**Hand-over note: visit to a maker of tennis training gear**

The customer sells ball machines to clubs, coaches and keen players by catalogue and web shop. His buyers are tired of machines that only throw; they want a rally. He wants a battery robot that drives about its half of the court, catches the player's shot and plays a ball back. It need not pick balls off the ground.

- 2,000 a year. Factory cost €1,100, with tooling spread over two years.
- The catalogue entry is already printed: 36 V, 17.8 kg without balls, 1,700 mm tall in play.
- Carries 80 balls (4.6 kg) of 65.4 to 68.6 mm, 58 g each.
- Plays 20 to 80 km/h with chosen topspin or backspin, from flat drives to 6 m lobs, a ball every 2 s.
- Gets to a ball 3 m to the side and stands still within 1.5 s. It also moves forward and back, and faces the player throughout.
- Takes shots that arrive 0.8 to 1.4 m above the court and up to 150 mm off its middle. Shots of 20 m/s may hit it anywhere.
- Finds the ball by itself, with nothing fitted to player or court.
- Passes an 800 mm door ready to play. For the car it comes apart by hand, and the heavier part fits 700 x 500 x 600 mm.
- 25 mm clear underneath, for door sills.
- Hard and clay courts, dry weather, 0 to 40 °C, clay dust and felt. People let it drop the last 20 mm.
- 1.5 hours on a charge; battery changed at the court without tools. It uses his present charger: 42 V, 4 A, plug 5.5 x 2.1 mm.

He has an assembly hall, a test court and a small machine shop. He buys from moulders, foundries, forges, sheet-metal and welding shops, turners, extruders, rubber and foam makers, tube benders, sewing rooms, printers and electronics assemblers.

**Design reasoning**

## What a rally demands

- **Dash.** 3 m in 1.5 s, rest to rest, needs 4 × 3/1.5² = 5.3 m/s² and 4 m/s halfway. I reckon with 25 kg loaded, so 133 N.
- **Shot.** At 80 km/h (22.2 m/s) a ball carries ½ × 0.058 × 22.2² = 14 J. From the baseline it drops about 1.5 m before the net, so it must leave at about 11°. A 6 m lob needs about 10.7 m/s upward.
- **Drop.** 25 kg falling 20 mm brings 4.9 J. I estimate 670 N on one roller's end. With that at all four wheels, everything aboard feels 2,680/25 = 107 m/s², or 11 g.

## Choices that set the layout

| Question | Chosen | Loses, and why |
|---|---|---|
| Drive | four mecanum wheels | Two driven wheels and castors must turn before they can go the other way. Three omni wheels, each 200 mm from the middle, tip over an edge 100 mm from it: at 5.3 m/s² the centre of mass must stay below 185 mm. Here the edge is 232 mm away, which allows about 430 mm. |
| Launcher | two wheels, one above the other | One wheel against a plate cannot choose its spin; nor can a sprung arm. |
| Feed | carousel with four pockets | Balls arch over a plain gated hole. |
| Cameras | 452 mm apart on a bar | Pods within the body's width stand 244 mm apart, which nearly doubles the range error. |
| Body | folded sheet | A large moulded shell needs a large tool. At 2,000 a year and €1,100, a plain prism is better cut and rolled. |

The axles point at the player, so the wheels simply roll during a sideways dash.

## Wheels that survive being dropped

Each 112 mm wheel has eight rubber barrels at 45° between two star plates. Like hands lie on the diagonals. A barrel's pin is 44 mm from the axle at its middle and 48 mm at the barrel's ends, so the barrel tapers from 24 to 16.4 mm to keep the wheel round.

Ball bearings small enough for these barrels carry only some 200 N at rest. Dry PEEK bushes see 670/(4 × 5.25) = 32 MPa against 150, and they cost less, which matters with 64 of them. They need no grease to hold clay.

## Firing and aiming

A 67 mm ball enters a 46 mm gap between 80 mm treads. The wheels' mean speed sets the pace and their difference the spin. Steel rims act as flywheels, so a slow ball does not stall them. Two rails press the ball 4 mm onto the upper wheel, which draws it in at any tilt.

The head is a box of two 4 mm cheeks, two wheel guards and spacers. It pivots through the middle of the gap and tilts from 5 to 50°.

| Axis | Needs | Has |
|---|---|---|
| Drive wheel | 133/4 × 0.056 = 1.9 N m; 680 rpm | 1.4 N m rated, 3 peak; 900 rpm |
| Launch wheel | 22.2 m/s plus slip | 8,000 rpm, 33.5 m/s at the tread; 0.25 N m brings the rim there in 1.7 s |
| Tilt | 1.5 N m for a 3 kg head 50 mm out of balance | 6 N m, 30°/s |
| Carousel | 45 N × 0.5 × 0.08 m = 1.8 N m | 3.5 N m, 60°/s |

Both worm gears lock themselves. A spin shot kicks an estimated 5.7 N m into the tilt pinion, so its bore has the shaft's flat and the set screw only holds it lengthwise. The kick exceeds the gear motor's 3.5 N m and its peak of 5, so a stronger one has to be chosen before release.

## Catching and storing

The net hangs on four poles and narrows into the hopper. The hopper's walls end 665 mm above the court, and the opening reaches about 1.65 m. Hopper and funnel hold about 23 litres; 80 balls at 60% packing take 21, or 22.5 if all measure 68.6 mm. A springy finger on the carousel breaks arches, and a cone keeps balls from resting on its axis.

The poles are 10 x 1 mm tube of 7075-T6. A front pole yields at 58 mm³ × 503 MPa/1,223 mm = 24 N at its tip. Thicker poles would add mass high up, so glass fibre is to replace them. Until then a pole is the part that gives: one screw and the net's ties release it. The front wall is also 7075-T6, so that it springs back.

## Keeping two cameras in line

An error of 0.03° between the cameras costs 10² × 0.00052/0.452 = 0.12 m at 10 m. Pods and bar are therefore one aluminium casting, which grows with the aluminium body.

## Materials and processes

| Pieces | Material | Process and what it asks |
|---|---|---|
| Tray, deck, shell, uprights, bridge, cheeks, battery bay, side walls | aluminium 5052-H32, 1.5 to 4 mm | laser-cut, most of them folded or rolled; motor seats drilled after folding |
| Collar; end walls | 6061-T6; 7075-T6 | the same, with inside bends of 11 mm or more |
| Star plates, camera bar | A380 | die-cast with draft; accurate holes cut afterwards |
| Hubs, roller cores, pole tips; trunnion, tilt gear, ferrules | 6061-T6; 7075-T6 | turned; gear hobbed |
| Launch wheels; pinion | 11SMnPb30; C45 | turned; pinion broached and hobbed |
| Barrels, treads | natural rubber | moulded onto their metal |
| Roller pins | stainless 420 | headed, hardened, ground |
| Wheel guards | 6063-T6 | extruded, with open screw ports |
| Bowl, carousel, slot liner, door, camera covers | ASA | injection-moulded; stands sunlight |
| Rim quarters; hub caps | PA6-GF30; PP | injection-moulded |
| Poles | 7075-T6 | sawn tube |

Bought in: motors, battery, cameras, computer, sensors, bushes, latches, handles, stop buttons and net.

## Current and cables

Six brushless motors draw 4 × 5 + 2 × 7 = 34 A rated and 64 A at peak, and the electronics 2 A more; the pack gives 40 A, and 70 A for 5 s. Each of the six has its own driver board. A 2 ohm resistor takes the braking energy, and a thermostat on it cuts the drives off. The launch motors' leads are clipped to the cheeks and cross to the uprights in slack loops. No cable shows outside.

Someone beside the robot cannot see the power button at the rear, so a red stop button also sits on each side of the body, below the handle. All three are in series: any of them brakes the six brushless motors, and the worm gears hold the tilt and the carousel. A stop button stays in until it is turned; that wakes the computer, whose software must let nothing move until play is started anew. A stray ball on one stops play too.

## Building and servicing it

The tray takes the wheel drivers, motors and wheels, then the bulkheads and deck. Launch head, uprights and bridge are built as one core and lowered through the deck. Shell, slot liner, camera bar, bowl, carousel and rear panel close it. The hopper is built separately and latched on.

Twelve screws release the tray with its wheels, motors and drivers. A clip frees each roller pin. Changing a launch wheel is a workshop job.

## Check against the brief

| Target | Verdict |
|---|---|
| €1,100 | not costed; sheet body and plain bushes serve it, but parts, work and tooling over 4,000 robots have to be added up before release |
| 36 V; 1,700 mm | met: 36 V pack; the front poles' tips stand at 1,700 mm |
| 17.8 kg | missed: about 20.5 kg estimated; the drive motors alone weigh 2.9 kg, the steel launch rims 1.0 kg |
| 80 balls | to be tested: the volume suffices at 60% packing, with little in hand; if they don't fit, the walls must rise |
| 20 to 80 km/h, spin, 6 m lobs | to be tested; wheel speed and tilting range suffice, but the kick of a spin shot needs a stronger tilt motor |
| A ball every 2 s | to be tested: 90° at 60°/s takes 1.5 s, if no ball jams |
| 3 m in 1.5 s | to be tested: motors suffice at peak torque, but their heat over a rally has to be worked out; needs a grip of 0.544 × 1.414 = 0.77, as the rollers push at 45°; doubtful, above all on clay |
| Catch 0.8 to 1.4 m high, 150 mm off | the opening suffices: at 0.8 m a ball clears up to 173 mm off; whether the net keeps a fast ball is to be tested |
| 20 m/s hits | missed for the poles: a square hit bends one; a hit on a stop button stops play, so each needs a guard whose gaps let a hand in but no ball; the rest, camera windows included, to be tested |
| Finding the ball, moving forward and back, facing the player | to be tested; the mecanum wheels allow these moves |
| 800 mm door | met: 672 mm |
| Comes apart; 700 x 500 x 600 | met: two latches; base 577 x 424 x 501 mm |
| 25 mm underneath | met: 30 mm |
| Dust, 0 to 40 °C, 20 mm drop | missed on paper in the drop: the motors' shaft bearings are rated for 300 N and get 670; to be tested: above all bush wear on clay and, in the drop, the tray's folds; 0 to 40 °C isn't shown: how warm motors, boards and battery get inside the body must be calculated |
| 1.5 h | to be tested: 252 Wh allows 168 W on average |
| Battery change, charger | met: two thumb screws; matching socket, 5.5 x 2.1 mm, for 42 V and 4 A |

Weak spots still open: no suspension, so work out whether the frame twists enough to keep four wheels down; and no rain protection, which the brief doesn't ask for. With the poles on, the hopper is still 1.3 m tall in the car: ask the customer whether that will do; if not, the poles need hand screws.

Not acceptable: no emergency stop works from a distance, and a hand can reach the launch wheels through the ball slot.

To do next. None of it is in the model that follows, and all of it holds up the release:

1. Shut the ball slot with a flap that no hand can push in and that a motor opens only as a ball leaves; its timing has to be worked out.
2. Give the player or coach a radio stop; it, or a lost signal, brakes every motor. Its receiver, and how long a signal may fail, have to be worked out.
3. Measure the blow on a wheel in the 20 mm drop, one corner first, since 670 N is an estimate. Then order drive motors whose shaft bearings stand it; they may weigh more.
4. Make the poles of glass-fibre tube, which bends further before it breaks; work out its wall and try it with 20 m/s shots. The net will sway more.
5. Measure the grip on both courts. Where it is under 0.77, ask the customer what time he accepts.
6. Ask him whether he can correct the printed weight.
7. Choose a tilt gear motor that stands the kick of a spin shot, and design the stop buttons' guards.

design.py (build123d, millimetres) builds the pieces and their assembly, and ends with product, the parts list, where each made piece names the folder of its shop programs. Its other words: bodies: what moves as one, the first standing still; joins: how the copies of a body hold; joints: a tree, each at 0 in the pose drawn; loops: pins that close a linkage; couples: gears, screws, belts and cables; rolls: how it runs on the floor; cables: drawn only; order: each copy with the way it comes from, and how far; show: about six seconds of the product at work; along: threaded on before the wire is fixed; yearly: how many are made in a year; spec: the ratings, loads, sizes and flows of such a product; drives: what moves each axis; tools: tool points with their payload. Part 1 of 4:

FILE: design.py
"""Tennis rally robot: mecanum chassis, tilting two-wheel launcher, carousel feeder, hopper and catch net."""

import functools
import math

from build123d import *


# Fastener holes
CLEAR = {3: 3.4, 4: 4.5, 5: 5.5}  # ISO 273, medium
PITCH = {2: 0.4, 3: 0.5, 4: 0.7, 5: 0.8}
CLINCH = {3: (4.2, 6.3, 1.5), 4: (5.4, 7.9, 2)}  # self-clinching nuts: shank, body, height
STANDOFF = {3: 4.2, 4: 7.1}  # self-clinching standoffs: barrel
SUNK_HEAD = 2.24  # ISO 10642: head diameter over thread diameter
WASHER = (4.3, 12, 1)  # ISO 7093 M4
SET_SCREW_L = 5
FLANGE_T = 2.5  # of the speaker and the display

# Chassis
GROUND_CLEARANCE = 30
DECK_X, DECK_Y, DECK_Z = 267, 156, 95  # half width, half depth, top
DECK_T, DECK_R, SKIRT_R = 1.5, 36, 6
TRAY_T = 3
FLOOR_Z = GROUND_CLEARANCE + TRAY_T
HATCH, HATCH_Y = (120, 276), 3  # opening in the deck for the launch head
GROMMET_D, GROMMET_WALL = 20, 2.5
GROMMET_AT = (134, 45)  # one over each bay of drivers
BULKHEAD_X, BULKHEAD_T, BULKHEAD_FLANGE, BULKHEAD_SCREWS = 61, 1, 17, (71, 100)  # they shut the drivers off from the ball's way
VENT = (40, 4, 10)  # length, width and pitch of the drain slots
STRIP_W, STRIP_T, STRIP_Z = 8, 0.5, 63
LONG_STRIP, SHORT_STRIP = 252, 176

# Mecanum wheels; their sizes along the axle count from the wheel's middle, outward
WHEEL_R, WHEEL_X, WHEEL_Y = 56, 232.5, 185
ROLLERS, ROLLER_SLANT = 8, 45
ROLLER_R, ROLLER_END_R, ROLLER_L = 12, 8.2, 55  # rubber of 80 Shore A
ROLLER_CIRCLE = WHEEL_R - ROLLER_R
ROLLER_CORE = (9, 2)  # tube and wall, before reaming
ROLLER_BUSH, BUSH_FLANGE = (4, 5.5, 6), (9.5, 0.75)  # ISO 3547 flanged bush: bore, outside, length; it runs dry, and bears the blow of 670 N when the robot is set down hard
ROLLER_SHIM = (4, 8, 0.5)  # DIN 988; the bush's flange thrusts against it
PIN_D, PIN_HEAD, PIN_TAIL, PIN_PLAY = 3.97, (6.5, 1.2), 2, 0.35  # hardened, and ground for the bushes; its end play takes up what the cast lugs stray
PIN_TAIL_D = 3.9  # the tail is left as headed, and leads into the bushes
PIN_CLIP = (3.2, 7, 0.6)  # DIN 6799: groove, outside, thickness
LUG_GAP, LUG_T, LUG_TOP, LUG_ROOF, LUG_HOLE = 58, 3, 27, 2, 4.1
LUG = [(24, 5, 0), (50.5, 18.5, 5), (45.5, 27, 3), (12, 27, 0)]  # radial, tangential, corner radius; 3 clear of the court
STAR_R, STAR_T, STAR_RIM, STAR_DRAFT = 34.5, 3, 25, 2
STAR_BORE, STAR_CORED = 22, 21.2  # as milled and as cast; it stays clear of the hub's nose, and the cap's sleeve stands on its edge
CAP_D, CAP_TOP, CAP_SKIRT, CAP_WALL, CAP_BEAD = 61, 26, 23, 1.6, 0.35
CAP_SLITS, PRY_NOTCH, PRY_ANGLE = (4, 1.5), (5, 21), 11  # number and width; width and floor of the notch in the star's rim
HUB_D, HUB_HALF, HUB_BOLTS, HUB_FLANGE = 42, 15, 33, 5
DOWEL, DOWEL_PRESS, DOWEL_SLIP = (3, 8), 0.02, 0.02  # ISO 2338; two in each flange: one places the star by a round hole, the other clocks it by a slot
DOWEL_SLOT = (3.6, 3.04)  # length and width; it points at the round hole, and takes up what the dowels' pitch strays
HUB_NOSE = (21.4, 21.6)  # diameter, end
HUB_GROOVE = (20.4, 18.2, 2)  # root, start, width
HUB_SEAT = (-28, -1)  # the keyed bore
WALL_W = DECK_Y - WHEEL_Y  # outer face of the tray
DRIVE_D, DRIVE_GEARBOX_L, DRIVE_MOTOR_L = 42, 40, 68
DRIVE_PILOT, DRIVE_BOLTS, DRIVE_JOURNAL, DRIVE_SHAFT, DRIVE_KEY = 25, 35, 12, 10, (3, 1.4)  # key to DIN 6885: width, depth in the hub

# Body
BODY_X, BODY_HALF, BODY_Y, BODY_R, SKIN_T = 161, 145, 5, 14, 1.5  # half width, half depth, middle, corner, sheet
FRONT_Y, REAR_Y = BODY_Y - BODY_HALF, BODY_Y + BODY_HALF
BAND_Z, BAND_TOP, BAND_PROUD = 385, 396, 3
SHELL_TOP, SHELL_RETURN = 393.5, 120
POST, POST_Y, POST_TOP = 12, 112, 370
POST_X = BODY_X - SKIN_T - POST / 2
POST_SCREWS = (115, 297, 359)
BAR_SCREWS = (310, 324)
BAR_PEGS, BAR_PEG = 120, (5, 3)  # they locate the camera bar in the shell
SPEAKER_AT, SPEAKER_PITCH = (-98, 291), 45
GRILLE = [(0, 1), (5, 6), (10, 12), (14, 18), (18, 24), (22, 24)]  # radius and number of holes
GRILLE_HOLE = 2
HANDLE_Y, HANDLE_Z, HANDLE_SPAN, HANDLE_DROP, HANDLE_OFF, HANDLE_WIRE = 22, 348, 96, 40, 9, 6
HANDLE_PLATE = (40, 126, 3)  # spreads the lift over the shell
LATCH_Y, HOOK_Z = -63, 399
LATCH_REACH, LATCH_TAIL, LATCH_W, LEVER_W, LATCH_WIRE = 19.5, 38, 22, 13, 2.5  # toggle latch 60 x 22
LATCH_SPRING = (5, 16, 8)  # diameter, length, coils; the springs take up what the hopper's fit strays
LATCH_PIVOT, LATCH_BAIL, LATCH_HOLES = 7, (-6, 5), (-10, -28)
CATCH_HOLES = [(8, -5.5), (8, 5.5)]
STOP_AT, STOP_HEAD, STOP_RING, STOP_TAG = (70, 262), 28, (36, 1.5), 4.75  # a stop button on each side, below the handle: y and z, head, yellow ring, and its tags' distance from the middle

# Slot liner; depths count from the body's front
LINER_Z, LINER_FLANGE, LINER_T = 225, (106, 242, 43), 2.2
MOUTH = (84, 223, 33)
THROAT_W, THROAT_R, THROAT_LOW, THROAT_HIGH = 76, 30, (10, 114.5), (88, 263)
LINER_SCREWS = [(x, LINER_Z + z) for x in (-49, 49) for z in (-62.5, 62.5)]
LINER_HOLES, LINER_HOLE = [(x, LINER_Z + z) for x in (-16, 16) for z in (-117, 117)], 2.5

# Camera bar, one aluminium die casting that grows with the body, so that the cameras stay aligned; depths count from the pods' front
EYE_X, EYE_Z, POD_FRONT, POD_D, POD_DEEP, POD_T = 226, 368, -147, 78, 47, 2
BAR_H, BAR_PROUD, ARM_BLEND, LEG_T, LEG_DEEP, LEG_Z = 34, 3, 8, 4.5, 15, 302
RECESS_D, RECESS_DEEP, RECESS_T = 64, 8, 2.5
RING_D, RING_BORE, RING_H, RING_BOSSES = 51, 34, 10, 22
WINDOW = (38, 2)
LENS_D, CAMERA_BOARD, CAMERA_PITCH, CAMERA_POSTS = 14, 32, 28, 10  # M12 lens
COVER_T, COVER_SEAM, COVER_SCREWS, COVER_POSTS = 2.5, 0.2, 30, 12
CAMERA_THREAD, COVER_THREAD, RING_HOLE, CORE_DRAFT = 6, 8, 2.4, 1.5
CAMERA_WAY = (20, 20)  # window in each front corner of the shell

# Launch head: x to the rear along the barrel, y up, from the middle of the gap
PIVOT_Y, PIVOT_Z = -32, 145
TILT, TILT_LOW, TILT_HIGH = 25, 5, 50  # elevation as drawn, least and most
BALL_D, BALL_SQUEEZE = 67, 21  # ITF tennis ball, 65.4 to 68.6; this squeeze grips it for 97 km/h
BALL_GAP = BALL_D - BALL_SQUEEZE
TREAD_D, TREAD_CUP, RIM_D, RIM_BORE, LAUNCH_W, WEB_T = 80, 0.8, 72, 54, 36, 4  # the steel rims are flywheels: they carry a slow ball through the gap
LAUNCH_V = (TREAD_D + BALL_GAP) / 2
CHEEK_X, CHEEK_T = 36, 4  # with the wheel guards they form a box, whose first mode lies above the wheels' 133 Hz
CHEEK = [(-30, -111, 9), (54, -88, 12), (82, -24, 40), (148, 88, 12), (-25, 120, 10), (-46, 40, 30), (-54, -50, 14)]  # the first corner swings clear of the uprights' feet and the hatch's edge
CHEEK_WINDOW = [(44, -10, 6), (72, -10, 6), (122, 76, 6), (56, 88, 8)]
OUTRUNNER_D, OUTRUNNER_H, OUTRUNNER_SHAFT, OUTRUNNER_FEET, OUTRUNNER_BOLTS = 50, 45, 8, 30, 22  # the tread's middle lies between its bearings
WEAR_TRAVEL, WEAR_WINDOW = 2, 42  # the upper motor is set down in slots as the treads wear, through a window in the left upright
RAIL_X, RAIL_T, RAIL_R, RAIL_DEEP, RAIL_ARC, RAIL_RUN = 20, 3, 96.5, 20, (-62, -25), 95  # they press the ball 4 onto the upper wheel, which rolls it into the gap at any tilt
LEAD_R, LEAD_HOLE, LEAD_SLEEVE = 19, 13, 8.5  # the leads leave through the motor's foot, and their plugs pass the hole
LEAD_CLIP_AT, LEAD_CLIP_HOLE, LEAD_CLIP_HIGH, LEAD_CLIP = (-32, 38), 4.8, 7, (7.5, 4.5)
LEAD_GROMMETS = [(-80, 118), (-84, 176)]  # in the left and the right upright
TIE_R, TIE_ANGLE, TIE_RUN, TIES, SLEEVE = 110.5, -54, 70, [(48, -76)], (8, 1.9)
GUARD_R, GUARD_T, GUARD_ARC, GUARD_PORTS = 43.3, 2, (-54, 54), (-35, 35)  # angles from the guard's middle; no finger enters the gap of 2.5
PORT_D, PORT_SLIT, PORT_BLEND, PORT_THREAD = 8.4, 1.6, 1.5, 10  # the guard's open screw ports M4
GUARD_TURNS = (76, 202)  # where that middle stands about the upper and the lower wheel
TRUNNION_FLANGE, TRUNNION_BOLTS, TRUNNION_PILOT, TRUNNION_NECK = (34, 9), 26, 10, 13
PIVOT_BEARING = (10, 22, 6)  # 6900-2RS
BEARING_PRESS, BEARING_SLIP = 0.01, 0.01  # outer rings are pressed in, inner rings slide on
HOUSING_D, HOUSING_SPIGOT, HOUSING_L, HOUSING_BOLTS, HOUSING_BORE = 46, 27, 9, 38, 18
MODULE, GEAR_TEETH, PINION_TEETH, BACKLASH = 1, 56, 28, 0.1
GEAR_SPAN = MODULE * (GEAR_TEETH + PINION_TEETH) / 2
PINION_W, PINION_HUB = 7, (16, 5)  # the hub ends short of the end of the shaft's flat
BUFFER_R, BUFFER_D, BUFFER_L = 36, 10, 16.5

# Inner frame
UPRIGHT_X, UPRIGHT_T, UPRIGHT_Y, UPRIGHT_TOP = 54, 2.5, (-105, 125), 294
UPRIGHT_FOOT, FOOT_SCREWS, UPRIGHT_LEG = 33, (41, (-85, 105)), 35
UPRIGHT_WINDOW = ((0, 76), (150, 50))  # middle and size
BRIDGE_Z, BRIDGE_T, BRIDGE_X, BRIDGE_SCREWS = 330, 3, 82, (72, (-91, 108))
BRIDGE_WINDOWS = [((0, -63), (60, 60)), ((-82, -6), (52, 100))]  # middle and size; the second is a bay in the left edge
WORM_BOX, WORM_END, WORM_CAN, WORM_OUT = (58, 40, 33), 18, (31.5, 52), 15  # worm gear motor 58 x 40
WORM_SHAFT, WORM_FLAT, WORM_BUSH, WORM_TAGS = 8, 7, 13, 10.4
WORM_HOLES = [(x, y) for x in (-35, 13) for y in (-15, 15)]

# Feeder, about the body's middle
BOWL_T, WELL_R, WELL_TOP, FUNNEL_SLOPE, LIP_TOP = 2.5, 110, 391, 0.45, 402.5
FUNNEL_INSET, FUNNEL_TOP = 6, 440  # its wall clears the screws inside the collar
BOWL_Z = BRIDGE_Z + BRIDGE_T
WELL_Z = BOWL_Z + BOWL_T
POCKETS, POCKET_CIRCLE, POCKET_D, OUTLET_D, OUTLET_Z = 4, 62, 74, 76, 314
BOWL_SCREWS = [(-45, -78), (45, -78), (-62, 66), (62, 66)]
CAROUSEL_D, CAROUSEL_Z, CAROUSEL_T, CAROUSEL_RIB = 216, 340, 2.5, 9
CAROUSEL_H = WELL_TOP - CAROUSEL_Z  # a ball in a pocket stands only 11 above the deck, so the leaf lifts the loose ones over it
CONE_R, CONE_H = (20, 14.5), 20  # no ball can rest on the axis
STIRRER, STIRRER_R, STIRRER_WALL = (12, 110), 22, 2.2  # a springy finger that breaks arches of balls
INDEX_BOSS = 10.6  # a magnet between each two pockets marks where the carousel waits
FEED_HUB_AF, FEED_HUB_Z, FEED_SET_Z = 17, BOWL_Z + 1, 340
FEED_HUB_L = WELL_TOP + CONE_H - CAROUSEL_T - FEED_HUB_Z
LEAF_Z, LEAF_T, LEAF_POSTS, LEAF_TIP = 406, 0.8, (14, (118, 130)), 46
SADDLE, SADDLE_WALL, SADDLE_AT = (48, 25, 8), 2, (36, -44)  # wire saddles under the bridge
SENSOR_NOSE, SENSOR_SCREW, SENSOR_T, BALL_SENSOR_Z = 6, 12, 5, 283

# Battery, boards and rear panel
BATTERY_X, BATTERY, BATTERY_Y = -91, (50, 154, 100), 3.5
BAY_LIFT, BAY_WALL, BAY_FLAP, BAY_SCREWS = 16, 42, (13, 12), (11, (25, 122))
BAY_PLAY, BAY_PIN, BAY_PIN_AT = 0.25, (4, 4.5), (25, 14)  # two pins run in the pack's grooves and hold it down
BAY_Z = DECK_Z - DECK_T + BAY_LIFT
BATTERY_Z = BAY_Z + SKIN_T
PLUG, PLUG_Z, PLUG_PITCH, PLUG_PLAY = (24, 12), BATTERY_Z + 26, 34, 0.8  # the bay guides the pack, so the plug takes no load
BLADE, BLADE_PITCH, BLADE_REACH = (8, 1.5), 10, 16
PANEL_X, PANEL_Z, PANEL_SCREWS = 142, (96, 383), (131, (125, 245, 365))
DOOR, DOOR_SCREW, DOOR_T = (68, 130), 57.5, 2
DOOR_Z = BATTERY_Z + BATTERY[2] / 2
DISPLAY_AT, DISPLAY, DISPLAY_PITCH = (80, 340), (44, 24), 54
BUTTON_AT, BUTTON_D, JACK_AT, JACK_D = (100, 295), 19, (100, 135), 8
BOARD_T, BOARD_LIFT, PLUG_HIGH, COMPUTER_SOCKETS = 1.6, 10, 6, 15
DRIVER, DRIVER_HOLES = (76, 68), (68, 60)
WHEEL_DRIVER_AT, LAUNCH_DRIVER_AT = (120, 45), (112, -62)  # in the tray and on the deck
RESISTOR, RESISTOR_AT, RESISTOR_HOLES = (48, 66, 26), (108, 100), [(-18.5, -17.5), (18.5, 17.5)]
MAIN, MAIN_AT = (210, 100), (10, 238)
MAIN_HOLES = [(x, y) for x in (-100, -32, 37, 100) for y in (-45, 45)]
DRIVER_PLUGS = {"phases": (32, 0), "hall": (-33, 12), "power 1": (16, -29), "power 2": (16, 29), "bus 1": (-22, -30), "bus 2": (-22, 30)}
MAIN_PLUGS = {"battery": (-72, 30), "computer": (-18, 43), "angle": (-3, 43), "feed": (10, 43), "index": (24, 43), "ball": (50, 43), "display": (66, 43), "button": (84, 43),
              "left launcher": (-88, -41), "right launcher": (-74, -41), "left wheels": (-60, -41), "right wheels": (-46, -41), "brake": (-19, -41),
              "right bus": (-2, -43), "left bus": (12, -43), "thermostat": (25, -43), "tilt": (60, -43), "charge": (82, -43)}
COMPUTER, COMPUTER_HOLES, COMPUTER_AT = (100, 79), (86, 58), (-54, 260)

# Hopper, about the body's middle
COLLAR_TOP, WALL_LOW, WALL_TOP, WING_TOP = 495, 478, 665, 543
WALL_SCREW, WING_SCREW = (140.5, 487), 123  # on the ends, and from the middle of the sides
WING_LOW, TONGUE_LOW = 462, 440  # the end walls reach down behind the rim, which takes a ball's blow as a couple with their screws
COLLAR_SEAM = (60, 0.4)  # place and width, at the rear
END_WALL, SIDE_WALL, WALL_R, WING_L, WING_BLEND = 144, 125, 12, 16, 2.5
CORD_SLOT = (10, 4, 13)  # length, width, distance from the edges
SIDE_SLOTS, SIDE_SLOT, SIDE_SLOT_Z, SIDE_SLOT_LEAN = (-74, 0, 74), (112, 28), 582, 27
RIM_Z, RIM_TOP, RIM_T = 425, 466, 3.8
RIM_LUG_T, RIM_LUG_OUT, RIM_LUG_Z, RIM_LUG_EDGE = 5.5, (18, 12), (435, 457), 6  # the quarters are bolted by lugs: at the ends and at the sides
RIM_HOLES, RIM_PILOT = [(y, z) for y in (-127.5, 121) for z in (435, 457)], (5, 5.5)  # for heat-set inserts M4

# Poles and net: the right side, the left is its mirror image
POLE_D, POLE_WALL, GLUE_GAP = 10, 1, 0.05
TIP_H, TIP_GROOVE, TIP_SPIGOT = 12, (6.5, 3, 4), 12  # the net's corner is tied in this groove: root, start, width
FRONT_FOOT, FRONT_TIP = Vector(177, -135, RIM_TOP), Vector(329, -37, 1700)
REAR_FOOT, REAR_TIP = Vector(180, 161, RIM_TOP), Vector(251, 666, 1431)
FERRULE_NECK = (12, 24)  # diameter and length above the rim
SOCKET_D, SOCKET_RIB, SOCKET_STOCK, DRILL_POINT = 16, 3.8, 1.5, 118  # the rib takes the net's pull on the pole
FERRULE_D, FERRULE_L, POLE_SEAT = SOCKET_D - 0.1, 36, 20  # the pole is glued in down to its seat, inside the rim
SOCKET_FLOOR, SOCKET_RECESS, POLE_WASHER = 3, 15, (5.3, 10, 1)
CORD, TWINE, FINE_TWINE = 4, 3, 1.8  # square strands without knots
SIDE_TOP_SAG = [Vector(178, 135, 1530), Vector(235, 420, 1415)]
SIDE_REAR_SAG = [Vector(185, 215, 930), Vector(210, 350, 1125)]
WAIST_START, WAIST_TIE = 0.2, (2, 1.2)  # the share of a side's width after which its waist lies on the wall; width and thickness of the ties there
ROOF_FRONT_SAG, ROOF_REAR_SAG = Vector(110, 1, 1645), Vector(85, 640, 1415)
CURTAIN_TOP, CURTAIN_HEM = (0.07, 0.42), Vector(160, 130, 760)  # its top as shares of the roof's width and depth
SKIRT_MESHES = 4  # below the waist
SIDE_MESH, BACK_MESH, ROOF_MESH, CURTAIN_MESH = (10, 22), (12, 22), (26, 26), (11, 20)
HEM, HEM_T = (6.5, 28.5), 1.6  # its edges, from the front pole's axis
EYELET, EYELET_OFF, EYELETS = (8, 9, 14), 15.5, range(80, 1100, 240)  # bore, barrel, flange; from the pole's axis; along the pole
NET_RING, TIE_GRIP = (9.7, 2.5), 0.15  # radius and wire; a tie is drawn so much tighter than what it holds


SIDES = (-1, 1)
X, Y, Z = Vector(1, 0, 0), Vector(0, 1, 0), Vector(0, 0, 1)
UP = (Align.CENTER, Align.CENTER, Align.MIN)
DOWN = (Align.CENTER, Align.CENTER, Align.MAX)


def polar(radius, angle):
    return Vector(radius * math.cos(math.radians(angle)), radius * math.sin(math.radians(angle)))


def slope(angle):
    return math.tan(math.radians(angle))


def front(y):
    """The plane at y whose sketch has x to the right and z up; it faces the front."""
    return Plane.XZ.offset(-y)


def outline(corners, plane=Plane.XY):
    """A face from corners (x, y) or (x, y, radius)."""
    if sum(a[0] * b[1] - a[1] * b[0] for a, b in zip(corners, corners[1:] + corners[:1])) < 0:
        corners = corners[::-1]
    radii = [c[2] if len(c) > 2 else 0 for c in corners]
    with BuildSketch(plane) as sketch:
        with BuildLine():
            if any(radii):
                FilletPolyline(*[c[:2] for c in corners], radius=radii, close=True)
            else:
                Polyline(*[c[:2] for c in corners], close=True)
        make_face()
    return sketch.sketch.face()


def turned(profile):
    """A solid of revolution about z from corners (radius, z)."""
    with BuildPart() as part:
        revolve(outline(profile, Plane.XZ), Axis.Z)
    return part.part


def pad(half_x, half_y, radius, z0, z1, draft=0):
    """A block with round corners from z0 to z1; it has its size at z0 and narrows toward z1 by the draft."""
    with BuildPart() as block:
        for z, less in ((z0, 0), (z1, abs(z1 - z0) * slope(draft))):
            with BuildSketch(Plane.XY.offset(z)):
                RectangleRounded(2 * (half_x - less), 2 * (half_y - less), radius - less)
            if not draft:
                extrude(amount=z1 - z0)
                return block.part
        loft(ruled=True)
    return block.part


def pin(d, z0, z1, draft=1, at=(0, 0)):
    """A boss or core pin of diameter d at z0 that narrows toward z1."""
    return Pos(*at) * turned([(0, z0), (d / 2, z0), (d / 2 - abs(z1 - z0) * slope(draft), z1), (0, z1)])


def wrap(inset, thickness=SKIN_T):
    """The body's section as a closed band of sheet, its outside inset from the body's."""
    with BuildSketch() as band:
        for less, mode in ((inset, Mode.ADD), (inset + thickness, Mode.SUBTRACT)):
            RectangleRounded(2 * (BODY_X - less), 2 * (BODY_HALF - less), BODY_R - less, mode=mode)
    return band.sketch


def teeth(count):
    """The outline of an involute spur gear of 20 degrees, with a tooth on +x."""
    pitch = MODULE * count / 2
    base, tip, root = pitch * math.cos(math.radians(20)), pitch + MODULE, pitch - 1.25 * MODULE
    involute = lambda r: math.degrees(math.tan(a := math.acos(min(base / r, 1))) - a)
    half = lambda r: math.degrees((math.pi * MODULE / 2 - BACKLASH) / 2 / pitch) + involute(pitch) - involute(r)
    low = max(base, root + 0.3 * MODULE)
    edges, foot = [], half(low) + math.degrees(0.2 * MODULE / root)
    for k in range(count):
        a = 360 * k / count
        flank = lambda s: [polar(r, a + s * half(r)) for r in (low, pitch, tip)]
        rise, fall = flank(-1), flank(1)[::-1]
        edges += [Edge.make_line(polar(root, a - foot), rise[0]), Edge.make_three_point_arc(*rise), Edge.make_three_point_arc(rise[2], polar(tip, a), fall[0]), Edge.make_three_point_arc(*fall),
                  Edge.make_line(fall[2], polar(root, a + foot)), Edge.make_line(polar(root, a + foot), polar(root, a + 360 / count - foot))]
    return Face(Wire(edges))


def circle_of(diameter, count, start=0):
    return [tuple(polar(diameter / 2, start + 360 * k / count))[:2] for k in range(count)]


def corners_of(size, middle=(0, 0)):
    return [(middle[0] + x * size[0] / 2, middle[1] + y * size[1] / 2) for x in SIDES for y in SIDES]


# ---------------------------------------------------------------- chassis

POSTS = [(x * POST_X, BODY_Y + y * POST_Y) for x in SIDES for y in SIDES]
CORNERS = {"front left": (-1, -1), "front right": (1, -1), "rear left": (-1, 1), "rear right": (1, 1)}
WHEEL_DRIVERS = [(x * WHEEL_DRIVER_AT[0], y * WHEEL_DRIVER_AT[1]) for x, y in CORNERS.values()]
LAUNCH_DRIVERS = [(x * LAUNCH_DRIVER_AT[0], LAUNCH_DRIVER_AT[1]) for x in SIDES]
GROMMETS = [(x * GROMMET_AT[0], GROMMET_AT[1]) for x in SIDES]
FEET = [(x * FOOT_SCREWS[0], y) for x in SIDES for y in FOOT_SCREWS[1]]
BULKHEAD_BOLTS = corners_of([2 * v for v in BULKHEAD_SCREWS])
TRAY_SCREWS = {5: POSTS, 4: FEET + BULKHEAD_BOLTS}  # with these twelve out, the tray comes off with its wheels, motors and drivers
RESISTOR_BOLTS = [(RESISTOR_AT[0] + x, RESISTOR_AT[1] + y) for x, y in RESISTOR_HOLES]
BAY_FEET = [(BATTERY_X + x * BAY_SCREWS[0], y) for x in SIDES for y in BAY_SCREWS[1]]


def make_tray(drilled=True):
    half, top = DECK_X - DECK_T, DECK_Z - DECK_T
    with BuildPart() as tray:
        extrude(outline([(-DECK_Y, top), (-DECK_Y, GROUND_CLEARANCE, 2 * TRAY_T), (DECK_Y, GROUND_CLEARANCE, 2 * TRAY_T), (DECK_Y, top), (DECK_Y - TRAY_T, top),
                         (DECK_Y - TRAY_T, FLOOR_Z, TRAY_T), (TRAY_T - DECK_Y, FLOOR_Z, TRAY_T), (TRAY_T - DECK_Y, top)], Plane.YZ), half, both=True)
        fillet(tray.edges().filter_by(Axis.Y).group_by(Axis.Z)[-1], DECK_R - DECK_T)
        with BuildSketch(Plane.XY.offset(GROUND_CLEARANCE)):
            with Locations([p for at in WHEEL_DRIVERS for p in corners_of(DRIVER_HOLES, at)]):
                Circle(STANDOFF[3] / 2)
            with GridLocations(0, VENT[2], 1, 27):  # drain for water, felt and clay, between the bulkheads
                SlotOverall(*VENT[:2])
        extrude(amount=TRAY_T, mode=Mode.SUBTRACT)
        if drilled:  # the motor seats are drilled after folding
            with BuildSketch(Plane.XZ), Locations([(x * WHEEL_X, WHEEL_R) for x in SIDES]):
                Circle(DRIVE_PILOT / 2)
                with Locations(circle_of(DRIVE_BOLTS, 4, 45)):
                    Circle(CLEAR[4] / 2)
            extrude(amount=DECK_Y, both=True, mode=Mode.SUBTRACT)
            for d, points in TRAY_SCREWS.items():  # sunk, to keep the ground clearance
                with Locations([Location((*p, GROUND_CLEARANCE), (180, 0, 0)) for p in points]):
                    CounterSinkHole(CLEAR[d] / 2, SUNK_HEAD * d / 2, TRAY_T, counter_sink_angle=90)
    return tray.part


def make_deck():
    inner, under = DECK_X - DECK_T, DECK_Z - DECK_T
    with BuildPart() as deck:
        extrude(outline([(-DECK_X, GROUND_CLEARANCE), (-DECK_X, DECK_Z, DECK_R), (DECK_X, DECK_Z, DECK_R), (DECK_X, GROUND_CLEARANCE), (inner, GROUND_CLEARANCE),
                         (inner, under, DECK_R - DECK_T), (-inner, under, DECK_R - DECK_T), (-inner, GROUND_CLEARANCE)], Plane.XZ), DECK_Y, both=True)
        fillet(deck.edges().filter_by(Axis.X).group_by(Axis.Z)[0], SKIRT_R)
        with BuildSketch(Plane.XY.offset(under)):
            with Locations((0, HATCH_Y)):
                RectangleRounded(*HATCH, 4)
            with Locations(POSTS):  # they locate and clock the posts
                Rectangle(POST + 0.4, POST + 0.4)
            with Locations(BULKHEAD_BOLTS):
                Circle(CLEAR[4] / 2)
            with Locations(RESISTOR_BOLTS):
                Circle(CLINCH[4][0] / 2)
            with Locations([p for at in LAUNCH_DRIVERS for p in corners_of(DRIVER_HOLES, at)]):
                Circle(STANDOFF[3] / 2)
            with Locations(GROMMETS):
                Circle(GROMMET_D / 2)
            with Locations(BAY_FEET):
                Circle(STANDOFF[4] / 2)
        extrude(amount=DECK_T, mode=Mode.SUBTRACT)
    return deck.part


def make_long_strip():
    with BuildPart() as strip:
        with BuildSketch():
            SlotOverall(LONG_STRIP, STRIP_W)
        extrude(amount=STRIP_T)
    return strip.part


def make_short_strip():
    """It follows the deck's shoulder, whose axis is y."""
    with BuildPart() as strip:
        Cylinder(DECK_R + STRIP_T, SHORT_STRIP + 2, rotation=(90, 0, 0))
        Cylinder(DECK_R, SHORT_STRIP + 2, rotation=(90, 0, 0), mode=Mode.SUBTRACT)
        with BuildSketch(Plane.YZ):
            SlotOverall(SHORT_STRIP, STRIP_W)
        extrude(amount=2 * DECK_R, mode=Mode.INTERSECT)
    return strip.part


def tube(outside, wall, length):
    with BuildPart() as piece:
        with BuildSketch():
            Circle(outside / 2)
            Circle(outside / 2 - wall, mode=Mode.SUBTRACT)
        extrude(amount=length)
    return piece.part


def make_bulkhead():
    """The right-hand one: a channel whose flanges are screwed to the tray and the deck."""
    t, x, top, end, half = BULKHEAD_T, BULKHEAD_X, DECK_Z - DECK_T, BULKHEAD_X + BULKHEAD_FLANGE, DECK_Y - TRAY_T - 0.2
    with BuildPart() as bulkhead:
        extrude(outline([(end, FLOOR_Z), (x, FLOOR_Z, 2 * t), (x, top, 2 * t), (end, top), (end, top - t), (x + t, top - t, t), (x + t, FLOOR_Z + t, t), (end, FLOOR_Z + t)], Plane.XZ), half - TRAY_T, both=True)
        with Locations((x + t / 2, 0, (FLOOR_Z + top) / 2)):  # the web reaches on over the tray's bends
            Box(t, 2 * half, top - FLOOR_Z - 2 * TRAY_T - t)
        with BuildSketch(), Locations(BULKHEAD_BOLTS[2:]):
            Circle(CLINCH[4][0] / 2)
        extrude(amount=top, mode=Mode.SUBTRACT)
    return bulkhead.part


POST_THREAD, POST_MOUTH = 18, 6.5  # the mouth is sunk, so that the screw's head lands on the tray


def make_post():
    with BuildPart() as post:
        Box(POST, POST, POST_TOP - FLOOR_Z, align=UP)
        Cylinder(5 / 2, POST_THREAD, align=UP, mode=Mode.SUBTRACT)
        Cylinder((5 - PITCH[5]) / 2, POST_THREAD + 3, align=UP, mode=Mode.SUBTRACT)
        Cone(POST_MOUTH / 2, 0, POST_MOUTH / 2, align=UP, mode=Mode.SUBTRACT)
        with BuildSketch(Plane.YZ), Locations([(0, z - FLOOR_Z) for z in POST_SCREWS + BAR_SCREWS]):
            Circle(4 / 2)
        extrude(amount=POST, both=True, mode=Mode.SUBTRACT)
    return post.part


# ---------------------------------------------------------------- wheels

DOWELS, STAR_SCREWS = circle_of(HUB_BOLTS, 2), circle_of(HUB_BOLTS, 4, 45)


def make_hub():
    """It is keyed on the gearbox shaft, and clamped against that shaft's shoulder; its nose and tail lead the stars onto their dowels."""
    outside, nose, bore, waist = HUB_D / 2, HUB_NOSE[0] / 2, DRIVE_SHAFT / 2, HUB_HALF - HUB_FLANGE
    (root, groove, width), (tail, seat) = HUB_GROOVE, HUB_SEAT
    with BuildPart() as hub:
        add(turned([(bore + 0.3, tail), (nose - 0.6, tail), (nose, tail + 0.6), (nose, -HUB_HALF), (outside - 0.5, -HUB_HALF), (outside, 0.5 - HUB_HALF), (outside, -waist), (nose, -waist),
                    (nose, waist), (outside, waist), (outside, HUB_HALF - 0.5), (outside - 0.5, HUB_HALF), (nose, HUB_HALF),
                    (nose, groove), (root / 2, groove), (root / 2, groove + width), (nose, groove + width), (nose, HUB_NOSE[1] - 0.8), (nose - 0.6, HUB_NOSE[1]),  # the cap snaps into this groove
                    (7, HUB_NOSE[1]), (7, seat), (bore, seat), (bore, tail + 0.3)]))
        with Locations((0, 0, tail)):
            Box(bore + DRIVE_KEY[1], DRIVE_KEY[0], seat - tail, align=(Align.MIN, Align.CENTER, Align.MIN), mode=Mode.SUBTRACT)
        with BuildSketch():
            with Locations(STAR_SCREWS):
                Circle(3 / 2)
            with Locations(DOWELS):  # each flange is reamed from its own face
                Circle((DOWEL[0] - DOWEL_PRESS) / 2)
        extrude(amount=HUB_HALF, both=True, mode=Mode.SUBTRACT)
    return hub.part


def roller_plane(hand, k=0):
    """The middle of roller k, with z along its pin."""
    lean = polar(1, ROLLER_SLANT)
    return Plane(Rot(0, 0, 360 * k / ROLLERS) * Plane((ROLLER_CIRCLE, 0, 0), x_dir=(1, 0, 0), z_dir=(0, hand * lean.X, lean.Y)).location)


def lug_and_scoop():
    """One lug of a star plate, and the room under it in which the roller turns."""
    with BuildPart() as tooth:
        extrude(outline(LUG, Plane.XY.offset(HUB_HALF)), LUG_TOP - HUB_HALF, taper=STAR_DRAFT)
    with BuildPart() as scoop:
        add(tooth.part)
        split(bisect_by=roller_plane(1).offset(LUG_GAP / 2), keep=Keep.BOTTOM)
        split(bisect_by=Plane.XY.offset(LUG_TOP - LUG_ROOF), keep=Keep.BOTTOM)
        add(pin(2 * STAR_R + 1.6, LUG_TOP, HUB_HALF, STAR_DRAFT), mode=Mode.SUBTRACT)
    with BuildPart() as lug:
        add(tooth.part)
        split(bisect_by=roller_plane(1).offset(LUG_GAP / 2 + LUG_T), keep=Keep.BOTTOM)
        add(scoop.part, mode=Mode.SUBTRACT)
    return lug.part, scoop.part


@functools.cache
def make_right_hand_star(drilled=True):
    with BuildPart() as star:
        add(pin(2 * STAR_R, HUB_HALF, STAR_RIM, STAR_DRAFT))
        add([lug_and_scoop()[0].rotate(Axis.Z, 360 * k / ROLLERS) for k in range(ROLLERS)])
        add(pin(CAP_D + 2, LUG_TOP, HUB_HALF + STAR_T, STAR_DRAFT), mode=Mode.SUBTRACT)  # the cap's recess
        with BuildSketch(Plane.XY.offset(PRY_NOTCH[1]).rotated((0, 0, PRY_ANGLE))), Locations(((CAP_D / 2 + STAR_R) / 2, 0)):  # a blade gets under the cap's skirt here
            Rectangle(STAR_R - CAP_D / 2 + 2, PRY_NOTCH[0])
        extrude(amount=LUG_TOP - PRY_NOTCH[1], taper=-STAR_DRAFT, mode=Mode.SUBTRACT)
        with Locations((0, 0, HUB_HALF + STAR_T)):
            Hole((STAR_BORE if drilled else STAR_CORED) / 2)
        if drilled:
            with BuildSketch(Plane.XY.offset(HUB_HALF)):
                with Locations(STAR_SCREWS):
                    Circle(CLEAR[3] / 2)
                with Locations(DOWELS[0]):
                    Circle((DOWEL[0] + DOWEL_SLIP) / 2)
                with Locations(DOWELS[1]):
                    SlotOverall(*DOWEL_SLOT)
            extrude(amount=STAR_T, mode=Mode.SUBTRACT)
            with Locations([roller_plane(1, k).offset(LUG_GAP / 2 + LUG_T / 2) for k in range(ROLLERS)]):
                Cylinder(LUG_HOLE / 2, LUG_T + 2, rotation=(0, 0, 20), mode=Mode.SUBTRACT)
    return star.part


def make_left_hand_star(drilled=True):
    with BuildPart() as star:
        add(mirror(make_right_hand_star(drilled), Plane.XZ, mode=Mode.PRIVATE))
    return star.part


def barrel(bore):
    with BuildPart() as roller:
        with BuildSketch(Plane.XZ):
            with BuildLine():
                ThreePointArc((ROLLER_END_R, -ROLLER_L / 2), (ROLLER_R, 0), (ROLLER_END_R, ROLLER_L / 2))
                Polyline((ROLLER_END_R, ROLLER_L / 2), (bore / 2, ROLLER_L / 2), (bore / 2, -ROLLER_L / 2), (ROLLER_END_R, -ROLLER_L / 2))
            make_face()
            fillet([v for v in vertices() if v.X > ROLLER_END_R - 0.1], 0.8)
        revolve(axis=Axis.Z)
    return roller.part


def make_roller():
    return barrel(ROLLER_CORE[0])


def make_roller_core():
    """A tube that is reamed through, so that the bushes in its ends lie in line."""
    outside, seat, half = ROLLER_CORE[0] / 2, (ROLLER_BUSH[1] - BEARING_PRESS) / 2, ROLLER_L / 2
    end = [(seat, half - 0.3), (seat + 0.3, half), (outside, half)]
    return turned(end + [(r, -z) for r, z in reversed(end)])


def make_roller_bush():
    """The flange's underside lies at z = 0; both ends have a lead-in."""
    (bore, outside, length), (flange, top) = ROLLER_BUSH, BUSH_FLANGE
    r, seat, low = bore / 2, outside / 2, top - length
    return turned([(r, low), (seat - 0.3, low), (seat, low + 0.5), (seat, 0), (flange / 2, 0), (flange / 2, top), (r + 0.2, top), (r, top - 0.2)])


PIN_GRIP = LUG_GAP / 2 + LUG_T
PIN_GROOVE = (PIN_GRIP + PIN_PLAY, PIN_GRIP + PIN_PLAY + 0.05 + PIN_CLIP[2])


def make_roller_pin():
    """Headed at -z, and held by a clip at +z, so that a roller can be changed."""
    r, tail, head, low, end = PIN_D / 2, PIN_TAIL_D / 2, PIN_HEAD[0] / 2, -PIN_GRIP - PIN_HEAD[1], PIN_GRIP + PIN_TAIL
    groove = [(tail, PIN_GROOVE[0]), (PIN_CLIP[0] / 2, PIN_GROOVE[0]), (PIN_CLIP[0] / 2, PIN_GROOVE[1]), (tail, PIN_GROOVE[1])]
    return turned([(0, low), (head, low, 0.5), (head, -PIN_GRIP), (r, -PIN_GRIP), (r, PIN_GRIP - 0.3), (tail, PIN_GRIP), *groove, (tail, end - 0.4), (tail - 0.4, end), (0, end)])


def make_dowel():
    r, length = DOWEL[0] / 2, DOWEL[1]
    return turned([(0, 0), (r - 0.3, 0), (r, 0.3), (r, length - 0.3), (r - 0.3, length), (0, length)])


def make_pin_clip():
    groove, outside, thick = PIN_CLIP
    with BuildPart() as clip:
        with BuildSketch():
            Circle(outside / 2)
            Circle(groove / 2, mode=Mode.SUBTRACT)
            Polygon((0, -0.4 * groove), (outside / 2, -0.6 * groove), (outside / 2, 0.6 * groove), (0, 0.4 * groove), align=None, mode=Mode.SUBTRACT)
        extrude(amount=thick)
    return clip.part


def make_hub_cap():
    """Its slit sleeve snaps over the hub's nose; the bead's back slopes 45 degrees, so that it lets go again."""
    outside, seat, under, low = CAP_D / 2, HUB_NOSE[0] / 2, CAP_TOP - CAP_WALL, HUB_HALF + STAR_T
    edge = HUB_GROOVE[1] + HUB_GROOVE[2]
    with BuildPart() as cap:
        add(turned([(0, CAP_TOP), (outside - 0.1, CAP_TOP, 1.2), (outside, CAP_SKIRT), (outside - CAP_WALL + 0.05, CAP_SKIRT), (outside - CAP_WALL, under, 0.6), (seat + 1.25, under, 0.5), (seat + 1.15, low),
                    (seat + 0.25, low), (seat - CAP_BEAD, edge - 0.9), (seat - CAP_BEAD, edge - CAP_BEAD), (seat + 0.15, edge + 0.15), (seat + 0.05, under, 0.5), (0, under)]))
        with BuildSketch(Plane.XY.offset(low)), PolarLocations(seat + 0.5, CAP_SLITS[0]):
            Rectangle(3, CAP_SLITS[1])
        extrude(amount=under - low - 1, taper=1, mode=Mode.SUBTRACT)
    return cap.part


DRIVE_FACE = WALL_W - TRAY_T


def make_drive_motor():
    back = DRIVE_FACE - DRIVE_GEARBOX_L
    end, r, bore = back - DRIVE_MOTOR_L, DRIVE_D / 2, DRIVE_JOURNAL / 2 + 0.05
    with BuildPart() as motor:
        add(turned([(bore, DRIVE_FACE + 2), (DRIVE_PILOT / 2 - 0.05, DRIVE_FACE + 2), (DRIVE_PILOT / 2 - 0.05, DRIVE_FACE), (r - 0.6, DRIVE_FACE), (r, DRIVE_FACE - 0.6), (r, back + 1), (r - 1, back + 1),
                    (r - 1, back - 1), (r, back - 1), (r, end + 12), (r - 1, end + 12), (r - 1, end, 2), (0, end), (0, DRIVE_FACE - 16), (12.5, DRIVE_FACE - 16), (12.5, DRIVE_FACE - 12), (bore, DRIVE_FACE - 12)]))
        with Locations([(*p, DRIVE_FACE) for p in circle_of(DRIVE_BOLTS, 4, 45)]):
            Cylinder(4 / 2, 9, align=DOWN, mode=Mode.SUBTRACT)
    return motor.part

def make_drive_shaft():
    """The gearbox's planet carrier and shaft, whose two ball bearings carry the wheel."""
    journal, r, (shoulder, end) = DRIVE_JOURNAL / 2, DRIVE_SHAFT / 2 - 0.01, (HUB_SEAT[0], HUB_SEAT[1] - 0.4)
    with BuildPart() as shaft:
        add(turned([(0, DRIVE_FACE - 15.9), (12, DRIVE_FACE - 15.9), (12, DRIVE_FACE - 12.1), (journal, DRIVE_FACE - 12.1), (journal, shoulder), (r, shoulder), (r, end - 0.4), (r - 0.4, end), (2, end), (2, end - 10), (0, end - 10)]))
        with Locations((DRIVE_SHAFT / 2 - 0.3, 0, shoulder + 3)):
            Box(DRIVE_KEY[0], DRIVE_KEY[0] - 0.02, 20, align=UP)
    return shaft.part


# ---------------------------------------------------------------- body

HANDLE_POSTS = [HANDLE_Y + y * HANDLE_SPAN / 2 for y in SIDES]
LATCH_Z = HOOK_Z - LATCH_REACH
PANEL_HOLES = [(x * PANEL_SCREWS[0], z) for x in SIDES for z in PANEL_SCREWS[1]]


def make_shell():
    with BuildPart() as shell:
        extrude(Pos(0, BODY_Y, DECK_Z) * wrap(0), SHELL_TOP - DECK_Z)
        with BuildSketch(front(REAR_Y)):
            Rectangle(2 * SHELL_RETURN, 2 * SHELL_TOP)
            with Locations(PANEL_HOLES):
                Circle(CLINCH[4][0] / 2)
        extrude(amount=SKIN_T, mode=Mode.SUBTRACT)
        with BuildSketch(front(FRONT_Y)):
            with Locations((0, LINER_Z)):
                RectangleRounded(MOUTH[0] + 2 * LINER_T + 0.6, MOUTH[1] + 2 * LINER_T + 2.6, MOUTH[2] + LINER_T)
            with Locations(LINER_SCREWS):
                Circle(CLINCH[3][0] / 2)
            with Locations(corners_of((SPEAKER_PITCH,) * 2, SPEAKER_AT)):
                Circle(CLEAR[3] / 2)
            with Locations((-BAR_PEGS, EYE_Z)):
                Circle(BAR_PEG[0] / 2 + 0.05)
            with Locations((BAR_PEGS, EYE_Z)):  # a slot, for what the casting's length strays
                SlotOverall(BAR_PEG[0] + 2, BAR_PEG[0] + 0.1)
            for radius, count in GRILLE:
                with Locations(SPEAKER_AT), PolarLocations(radius, count):
                    Circle(GRILLE_HOLE / 2)
        extrude(amount=-SKIN_T, mode=Mode.SUBTRACT)
        with BuildSketch(Plane.YZ):
            with Locations([(BODY_Y + y * POST_Y, z) for y in SIDES for z in POST_SCREWS], [(BODY_Y - POST_Y, z) for z in BAR_SCREWS], [(y, HANDLE_Z) for y in HANDLE_POSTS]):
                Circle(CLEAR[4] / 2)
            with Locations(STOP_AT):
                Circle(BUTTON_D / 2 + 0.1)
            with Locations([(LATCH_Y, LATCH_Z + z) for z in LATCH_HOLES]):
                Circle(CLEAR[3] / 2)
        extrude(amount=BODY_X, both=True, mode=Mode.SUBTRACT)
        with Locations([(x * BODY_X, FRONT_Y, EYE_Z) for x in SIDES]):
            Box(2 * CAMERA_WAY[0], 2 * CAMERA_WAY[0], CAMERA_WAY[1], mode=Mode.SUBTRACT)
    return shell.part


def make_handle_plate():
    with BuildPart() as plate:
        with BuildSketch():
            RectangleRounded(*HANDLE_PLATE[:2], 5)
            with GridLocations(0, HANDLE_SPAN, 1, 2):
                Circle(CLEAR[4] / 2, mode=Mode.SUBTRACT)
        extrude(amount=HANDLE_PLATE[2])
    return plate.part


def make_rear_panel():
    with BuildPart() as panel:
        with BuildSketch():
            with Locations((0, sum(PANEL_Z) / 2)):
                RectangleRounded(2 * PANEL_X, PANEL_Z[1] - PANEL_Z[0], 5)
            with Locations(PANEL_HOLES):
                Circle(CLEAR[4] / 2, mode=Mode.SUBTRACT)
            with Locations((BATTERY_X, DOOR_Z)):
                RectangleRounded(BATTERY[0] + 1.5, BATTERY[2] + 1, 1.5, mode=Mode.SUBTRACT)
                with GridLocations(0, 2 * DOOR_SCREW, 1, 2):
                    Circle(CLINCH[3][0] / 2, mode=Mode.SUBTRACT)
            with Locations(DISPLAY_AT):
                RectangleRounded(DISPLAY[0] + 0.5, DISPLAY[1] + 0.5, 1, mode=Mode.SUBTRACT)
                with GridLocations(DISPLAY_PITCH, 0, 2, 1):
                    Circle(CLINCH[3][0] / 2, mode=Mode.SUBTRACT)
            with Locations(BUTTON_AT):
                Circle(BUTTON_D / 2 + 0.1, mode=Mode.SUBTRACT)
            with Locations(JACK_AT):
                Circle(JACK_D / 2 + 0.1, mode=Mode.SUBTRACT)
            with Locations((BATTERY_X, 290), (-BATTERY_X, 220)), GridLocations(0, VENT[2], 1, 6):  # air outlets behind the computer and the main board
                SlotOverall(*VENT[:2], mode=Mode.SUBTRACT)
        extrude(amount=SKIN_T)
    return panel.part


def liner_funnel(wall=0):
    """The funnel from the mouth to the throat: its inside, or with the wall its outside."""
    low, high = (Vector(0, FRONT_Y + depth, z) for depth, z in (THROAT_LOW, THROAT_HIGH))
    with BuildPart() as funnel:
        with BuildSketch(Plane((0, FRONT_Y - LINER_T, LINER_Z + 0.25 * wall), x_dir=(1, 0, 0), z_dir=(0, -1, 0))):
            RectangleRounded(MOUTH[0] + 2 * wall, MOUTH[1] + 2.5 * wall, MOUTH[2] + wall)
        with BuildSketch(Plane((low + high) / 2, x_dir=(1, 0, 0), z_dir=Vector(1, 0, 0).cross(high - low))):
            RectangleRounded(THROAT_W + 2 * wall, (high - low).length + 2.2 * wall, THROAT_R + wall)
        loft(ruled=True)
    return funnel.part


def liner_roof():
    """The middle of the flat on top of the funnel; z points out of it, and x down its slope."""
    roof = max(liner_funnel(LINER_T).faces(), key=lambda face: face.normal_at().Z)
    return Plane(roof.center(), x_dir=roof.normal_at().cross(X), z_dir=roof.normal_at()).location


def make_liner():
    with BuildPart() as liner:
        with BuildSketch(front(FRONT_Y)):
            with Locations((0, LINER_Z)):
                RectangleRounded(*LINER_FLANGE)
            with Locations(LINER_SCREWS):
                Circle(CLEAR[3] / 2, mode=Mode.SUBTRACT)
            with Locations(LINER_HOLES):
                Circle(LINER_HOLE / 2, mode=Mode.SUBTRACT)
        extrude(amount=LINER_T)
        add(liner_funnel(LINER_T))
        add(liner_funnel(), mode=Mode.SUBTRACT)
    return liner.part


# ---------------------------------------------------------------- camera bar: z runs from the pods' front to the rear, y downward

BAR_FACE, BODY_FACE = FRONT_Y - BAR_PROUD - POD_FRONT, FRONT_Y - POD_FRONT
POD_FLOOR = RECESS_DEEP + RECESS_T
EYES = [(x * EYE_X, 0) for x in SIDES]


def arm(half, high, z0, draft=1):
    """A block across the bar from z0 to the pods' rear, where it has its full height."""
    less = (POD_DEEP - z0) * slope(draft)
    with BuildPart() as block:
        extrude(outline([(-high / 2, POD_DEEP), (less - high / 2, z0), (high / 2 - less, z0), (high / 2, POD_DEEP)], Plane.YZ), half, both=True)
    return block.part


@functools.cache
def camera_bar_outside():
    r, less = POD_D / 2, POD_DEEP * slope(1)
    with BuildPart() as bar:
        add(arm(EYE_X, BAR_H, BAR_FACE))
        with Locations(EYES):
            add(turned([(0, 0), (r - less, 0, 3), (r, POD_DEEP), (0, POD_DEEP)]))
        fillet([e for e in bar.edges() if e.bounding_box().size.Z > POD_DEEP / 2 and abs(abs(e.center().Y) - BAR_H / 2) < 1], ARM_BLEND)
        for x in SIDES:  # the legs that are screwed to the body's sides
            with BuildSketch(Plane.XY.offset(POD_DEEP)), Locations((x * (BODY_X + LEG_T / 2), (EYE_Z - LEG_Z) / 2)):
                RectangleRounded(LEG_T, EYE_Z - LEG_Z, 1)
            extrude(amount=-LEG_DEEP, taper=0.6)
    return bar.part


CAMERA_HOLES, COVER_HOLES, RING_HOLES = corners_of((CAMERA_PITCH,) * 2), circle_of(2 * COVER_SCREWS, 2, 90), circle_of(2 * RING_BOSSES, 2)
POD_THREADS = [(2, CAMERA_HOLES, POD_FLOOR + CAMERA_POSTS, CAMERA_THREAD), (3, COVER_HOLES, POD_FLOOR + COVER_POSTS, COVER_THREAD)]  # size, places, top and depth


def pod_recess():
    """What the front half of the die forms in a pod: the recess and the hole for the lens."""
    with BuildPart() as recess:
        add(turned([(0, 0), (RECESS_D / 2, 0), (RECESS_D / 2 - RECESS_DEEP * slope(3), RECESS_DEEP, 0.8), (0, RECESS_DEEP)]))
        add(pin(LENS_D + 0.9, RECESS_DEEP, POD_FLOOR, 3))
    return recess.part


def pod_room():
    r, wall, low = POD_D / 2 - POD_T, RECESS_D / 2 + POD_T, POD_T + 1.5
    with BuildPart() as room:
        add(turned([(0, POD_FLOOR), (wall - 0.8, POD_FLOOR, 0.8), (wall - 0.4, low, 0.8), (r - (POD_DEEP - low) * slope(CORE_DRAFT), low, 0.8), (r, POD_DEEP), (0, POD_DEEP)]))
        for d, holes, top, _ in POD_THREADS:
            add([pin(d + 4, POD_FLOOR, top, 2, at) for at in holes], mode=Mode.SUBTRACT)
    return room.part


def make_camera_bar(drilled=True):
    body = [(BODY_X + 0.05, BODY_FACE, BODY_R), (BODY_X + 0.05, POD_DEEP), (-BODY_X - 0.05, POD_DEEP), (-BODY_X - 0.05, BODY_FACE, BODY_R)]
    with BuildPart() as bar:
        add(camera_bar_outside())
        with BuildPart(mode=Mode.SUBTRACT):  # the arms are hollow, for the camera leads
            add(arm(EYE_X, BAR_H - 2 * POD_T, BODY_FACE, CORE_DRAFT))
            with Locations(EYES):
                Cylinder(POD_D / 2 - 1, POD_FLOOR + 1, align=UP, mode=Mode.SUBTRACT)
                Cylinder(POD_D / 2 - 4, POD_DEEP, align=UP, mode=Mode.SUBTRACT)
        extrude(outline([(x - math.copysign(0.4, x) * (z == BODY_FACE) + math.copysign(0.35, x), z, *r) for x, z, *r in body], Plane.XZ), BAR_H / 2, both=True, mode=Mode.SUBTRACT)
        add([pin(BAR_PEG[0], BODY_FACE, BODY_FACE + BAR_PEG[1], at=(x * BAR_PEGS, 0)) for x in SIDES])
        with Locations(EYES):
            add(pod_room(), mode=Mode.SUBTRACT)
            add(pod_recess(), mode=Mode.SUBTRACT)
        if drilled:
            with BuildSketch(Plane.YZ), Locations([(EYE_Z - z, BODY_Y - POST_Y - POD_FRONT) for z in BAR_SCREWS]):
                Circle(CLEAR[4] / 2)
            extrude(amount=BODY_X + LEG_T, both=True, mode=Mode.SUBTRACT)
            with Locations(EYES):
                with Locations(RING_HOLES):
                    Cylinder(RING_HOLE / 2, POD_FLOOR, align=UP, mode=Mode.SUBTRACT)
                for d, holes, top, deep in POD_THREADS:
                    with Locations([(*p, top) for p in holes]):
                        Cylinder(d / 2, deep, align=DOWN, mode=Mode.SUBTRACT)
                        Cylinder((d - PITCH[d]) / 2, deep + 3 * PITCH[d], align=DOWN, mode=Mode.SUBTRACT)
    return bar.part


def cover_wells():
    """The two screw wells of a pod cover, which open to the rear."""
    floor = POD_FLOOR + COVER_POSTS
    with BuildPart() as wells:
        for at in COVER_HOLES:
            add(pin(7, POD_DEEP + COVER_SEAM + COVER_T, floor + 2, at=at))
            add(pin(3.2, floor + 2, floor, 0, at))
    return wells.part


def make_pod_cover():
    with BuildPart() as cover:
        with BuildSketch(Plane.XY.offset(POD_DEEP + COVER_SEAM)) as plate:
            Circle(POD_D / 2)
            Rectangle(EYE_X - BODY_X - 0.5, BAR_H, align=(Align.MAX, Align.CENTER))
            fillet(plate.vertices().group_by(Axis.X)[1], ARM_BLEND)
        extrude(amount=COVER_T)
        fillet(cover.edges().group_by(Axis.Z)[-1].filter_by(GeomType.CIRCLE), 2)
        for at in COVER_HOLES:
            add(pin(10.6, POD_DEEP + COVER_SEAM, POD_FLOOR + COVER_POSTS, at=at))
        add(cover_wells(), mode=Mode.SUBTRACT)
    return cover.part


def make_lens_ring():
    outside, bore, face = RING_D / 2, RING_BORE / 2, RECESS_DEEP - RING_H
    with BuildPart() as ring:
        add(turned([(bore + 0.3, face, 1), (outside - 0.3, face, 1.5), (outside, RECESS_DEEP), (outside - 1.6, RECESS_DEEP), (outside - 1.9, face + 2), (bore + 2.6, face + 2),
                    (bore + 2.5, RECESS_DEEP - WINDOW[1]), (bore, RECESS_DEEP - WINDOW[1])]))
        with BuildSketch(Plane.XY.offset(face + 1)), PolarLocations(RING_BOSSES - 0.2, 4):  # the bosses also centre the window
            Rectangle(5.6, 4.6)
        extrude(amount=RING_H - 1, taper=0.6)
        for at in circle_of(2 * RING_BOSSES, 4):
            add(pin(1.8, RECESS_DEEP, face + 2.5, 0.5, at), mode=Mode.SUBTRACT)
    return ring.part


def make_window():
    with BuildPart() as window:
        with Locations((0, 0, RECESS_DEEP)):
            Cylinder(WINDOW[0] / 2, WINDOW[1], align=DOWN)
    return window.part


def make_camera():
    seat = POD_FLOOR + CAMERA_POSTS
    with BuildPart() as camera:
        with BuildSketch(Plane.XY.offset(seat)):
            RectangleRounded(CAMERA_BOARD + 1, CAMERA_BOARD + 1, 2)
            with Locations(CAMERA_HOLES):
                Circle(1.2, mode=Mode.SUBTRACT)
        extrude(amount=BOARD_T)
        with Locations((0, 0, seat)):
            Box(17, 17, 6, align=DOWN)
            Cylinder(LENS_D / 2, seat - RECESS_DEEP - 0.3, align=DOWN)
        with Locations((0, 0, RECESS_DEEP + 0.3)):
            Cone(5, 3, 1.2, align=UP, mode=Mode.SUBTRACT)
        with Locations((0, 0, seat + BOARD_T)):
            Box(12, 8, 4, align=UP)  # keyed socket
    return camera.part


# ---------------------------------------------------------------- launch head

UPPER = Vector(0, LAUNCH_V)
GUARDS = [Pos(wheel) * Rot(0, 0, turn) for wheel, turn in zip((UPPER, -UPPER), GUARD_TURNS)]
PORTS = [tuple(polar(GUARD_R + PORT_D / 2, a))[:2] for a in GUARD_PORTS]
GUARD_BOLTS = [tuple((guard * Pos(*port)).position)[:2] for guard in GUARDS for port in PORTS]
RAIL_WAY = polar(1, RAIL_ARC[1] + 90)
RAIL_TIES = [tuple(p)[:2] for p in (UPPER + polar(TIE_R, TIE_ANGLE), UPPER + polar(TIE_R, RAIL_ARC[1]) + RAIL_WAY * TIE_RUN)]
CHEEK_OUT = CHEEK_X + CHEEK_T
FLANGE_OUT = CHEEK_OUT + TRUNNION_FLANGE[1]
HOUSING_OUT = UPRIGHT_X + HOUSING_L
MAGNET = (6, 2.5)


def sector(inner, outer, start, end):
    """A piece of a ring about the origin, between two angles."""
    with BuildSketch() as face:
        with BuildLine():
            for r in (inner, outer):
                CenterArc((0, 0), r, start, end - start)
            for a in (start, end):
                Line(polar(inner, a), polar(outer, a))
        make_face()
    return face.sketch.face() if face.sketch.face().normal_at().Z > 0 else -face.sketch.face()


def make_cheek(drilled=True):
    swing = TILT_HIGH - TILT_LOW
    with BuildPart() as cheek:
        extrude(outline(CHEEK), CHEEK_T)
        with BuildSketch():
            Circle(TRUNNION_PILOT / 2 + 0.05)
            if drilled:  # tapped, so that no head stands in the ball's way
                with Locations(circle_of(TRUNNION_BOLTS, 4, 45)):
                    Circle(3 / 2)
            with Locations(RAIL_TIES + TIES + GUARD_BOLTS):
                Circle(CLEAR[4] / 2)
            with GridLocations(0, 2 * LAUNCH_V, 1, 2):
                Circle(6)  # room for the motor shaft's circlip
                with Locations((-LEAD_R, 0)):
                    Circle(LEAD_HOLE / 2)
            with Locations(-UPPER), Locations(circle_of(OUTRUNNER_FEET, 4, 45)):
                Circle(CLEAR[4] / 2)
            with Locations((0, LAUNCH_V - WEAR_TRAVEL / 2)), Locations(circle_of(OUTRUNNER_FEET, 4, 45)):
                SlotOverall(CLEAR[4] + WEAR_TRAVEL, CLEAR[4], rotation=90)
            with Locations([(LEAD_CLIP_AT[0], s * LEAD_CLIP_AT[1]) for s in SIDES]):
                Circle(LEAD_CLIP_HOLE / 2)
            SlotArc(Edge.make_circle(BUFFER_R, start_angle=180 - swing / 2, end_angle=180 + swing / 2), BUFFER_D + 0.6)  # end stops
        extrude(amount=CHEEK_T, mode=Mode.SUBTRACT)
        extrude(outline(CHEEK_WINDOW), CHEEK_T, mode=Mode.SUBTRACT)
    return cheek.part
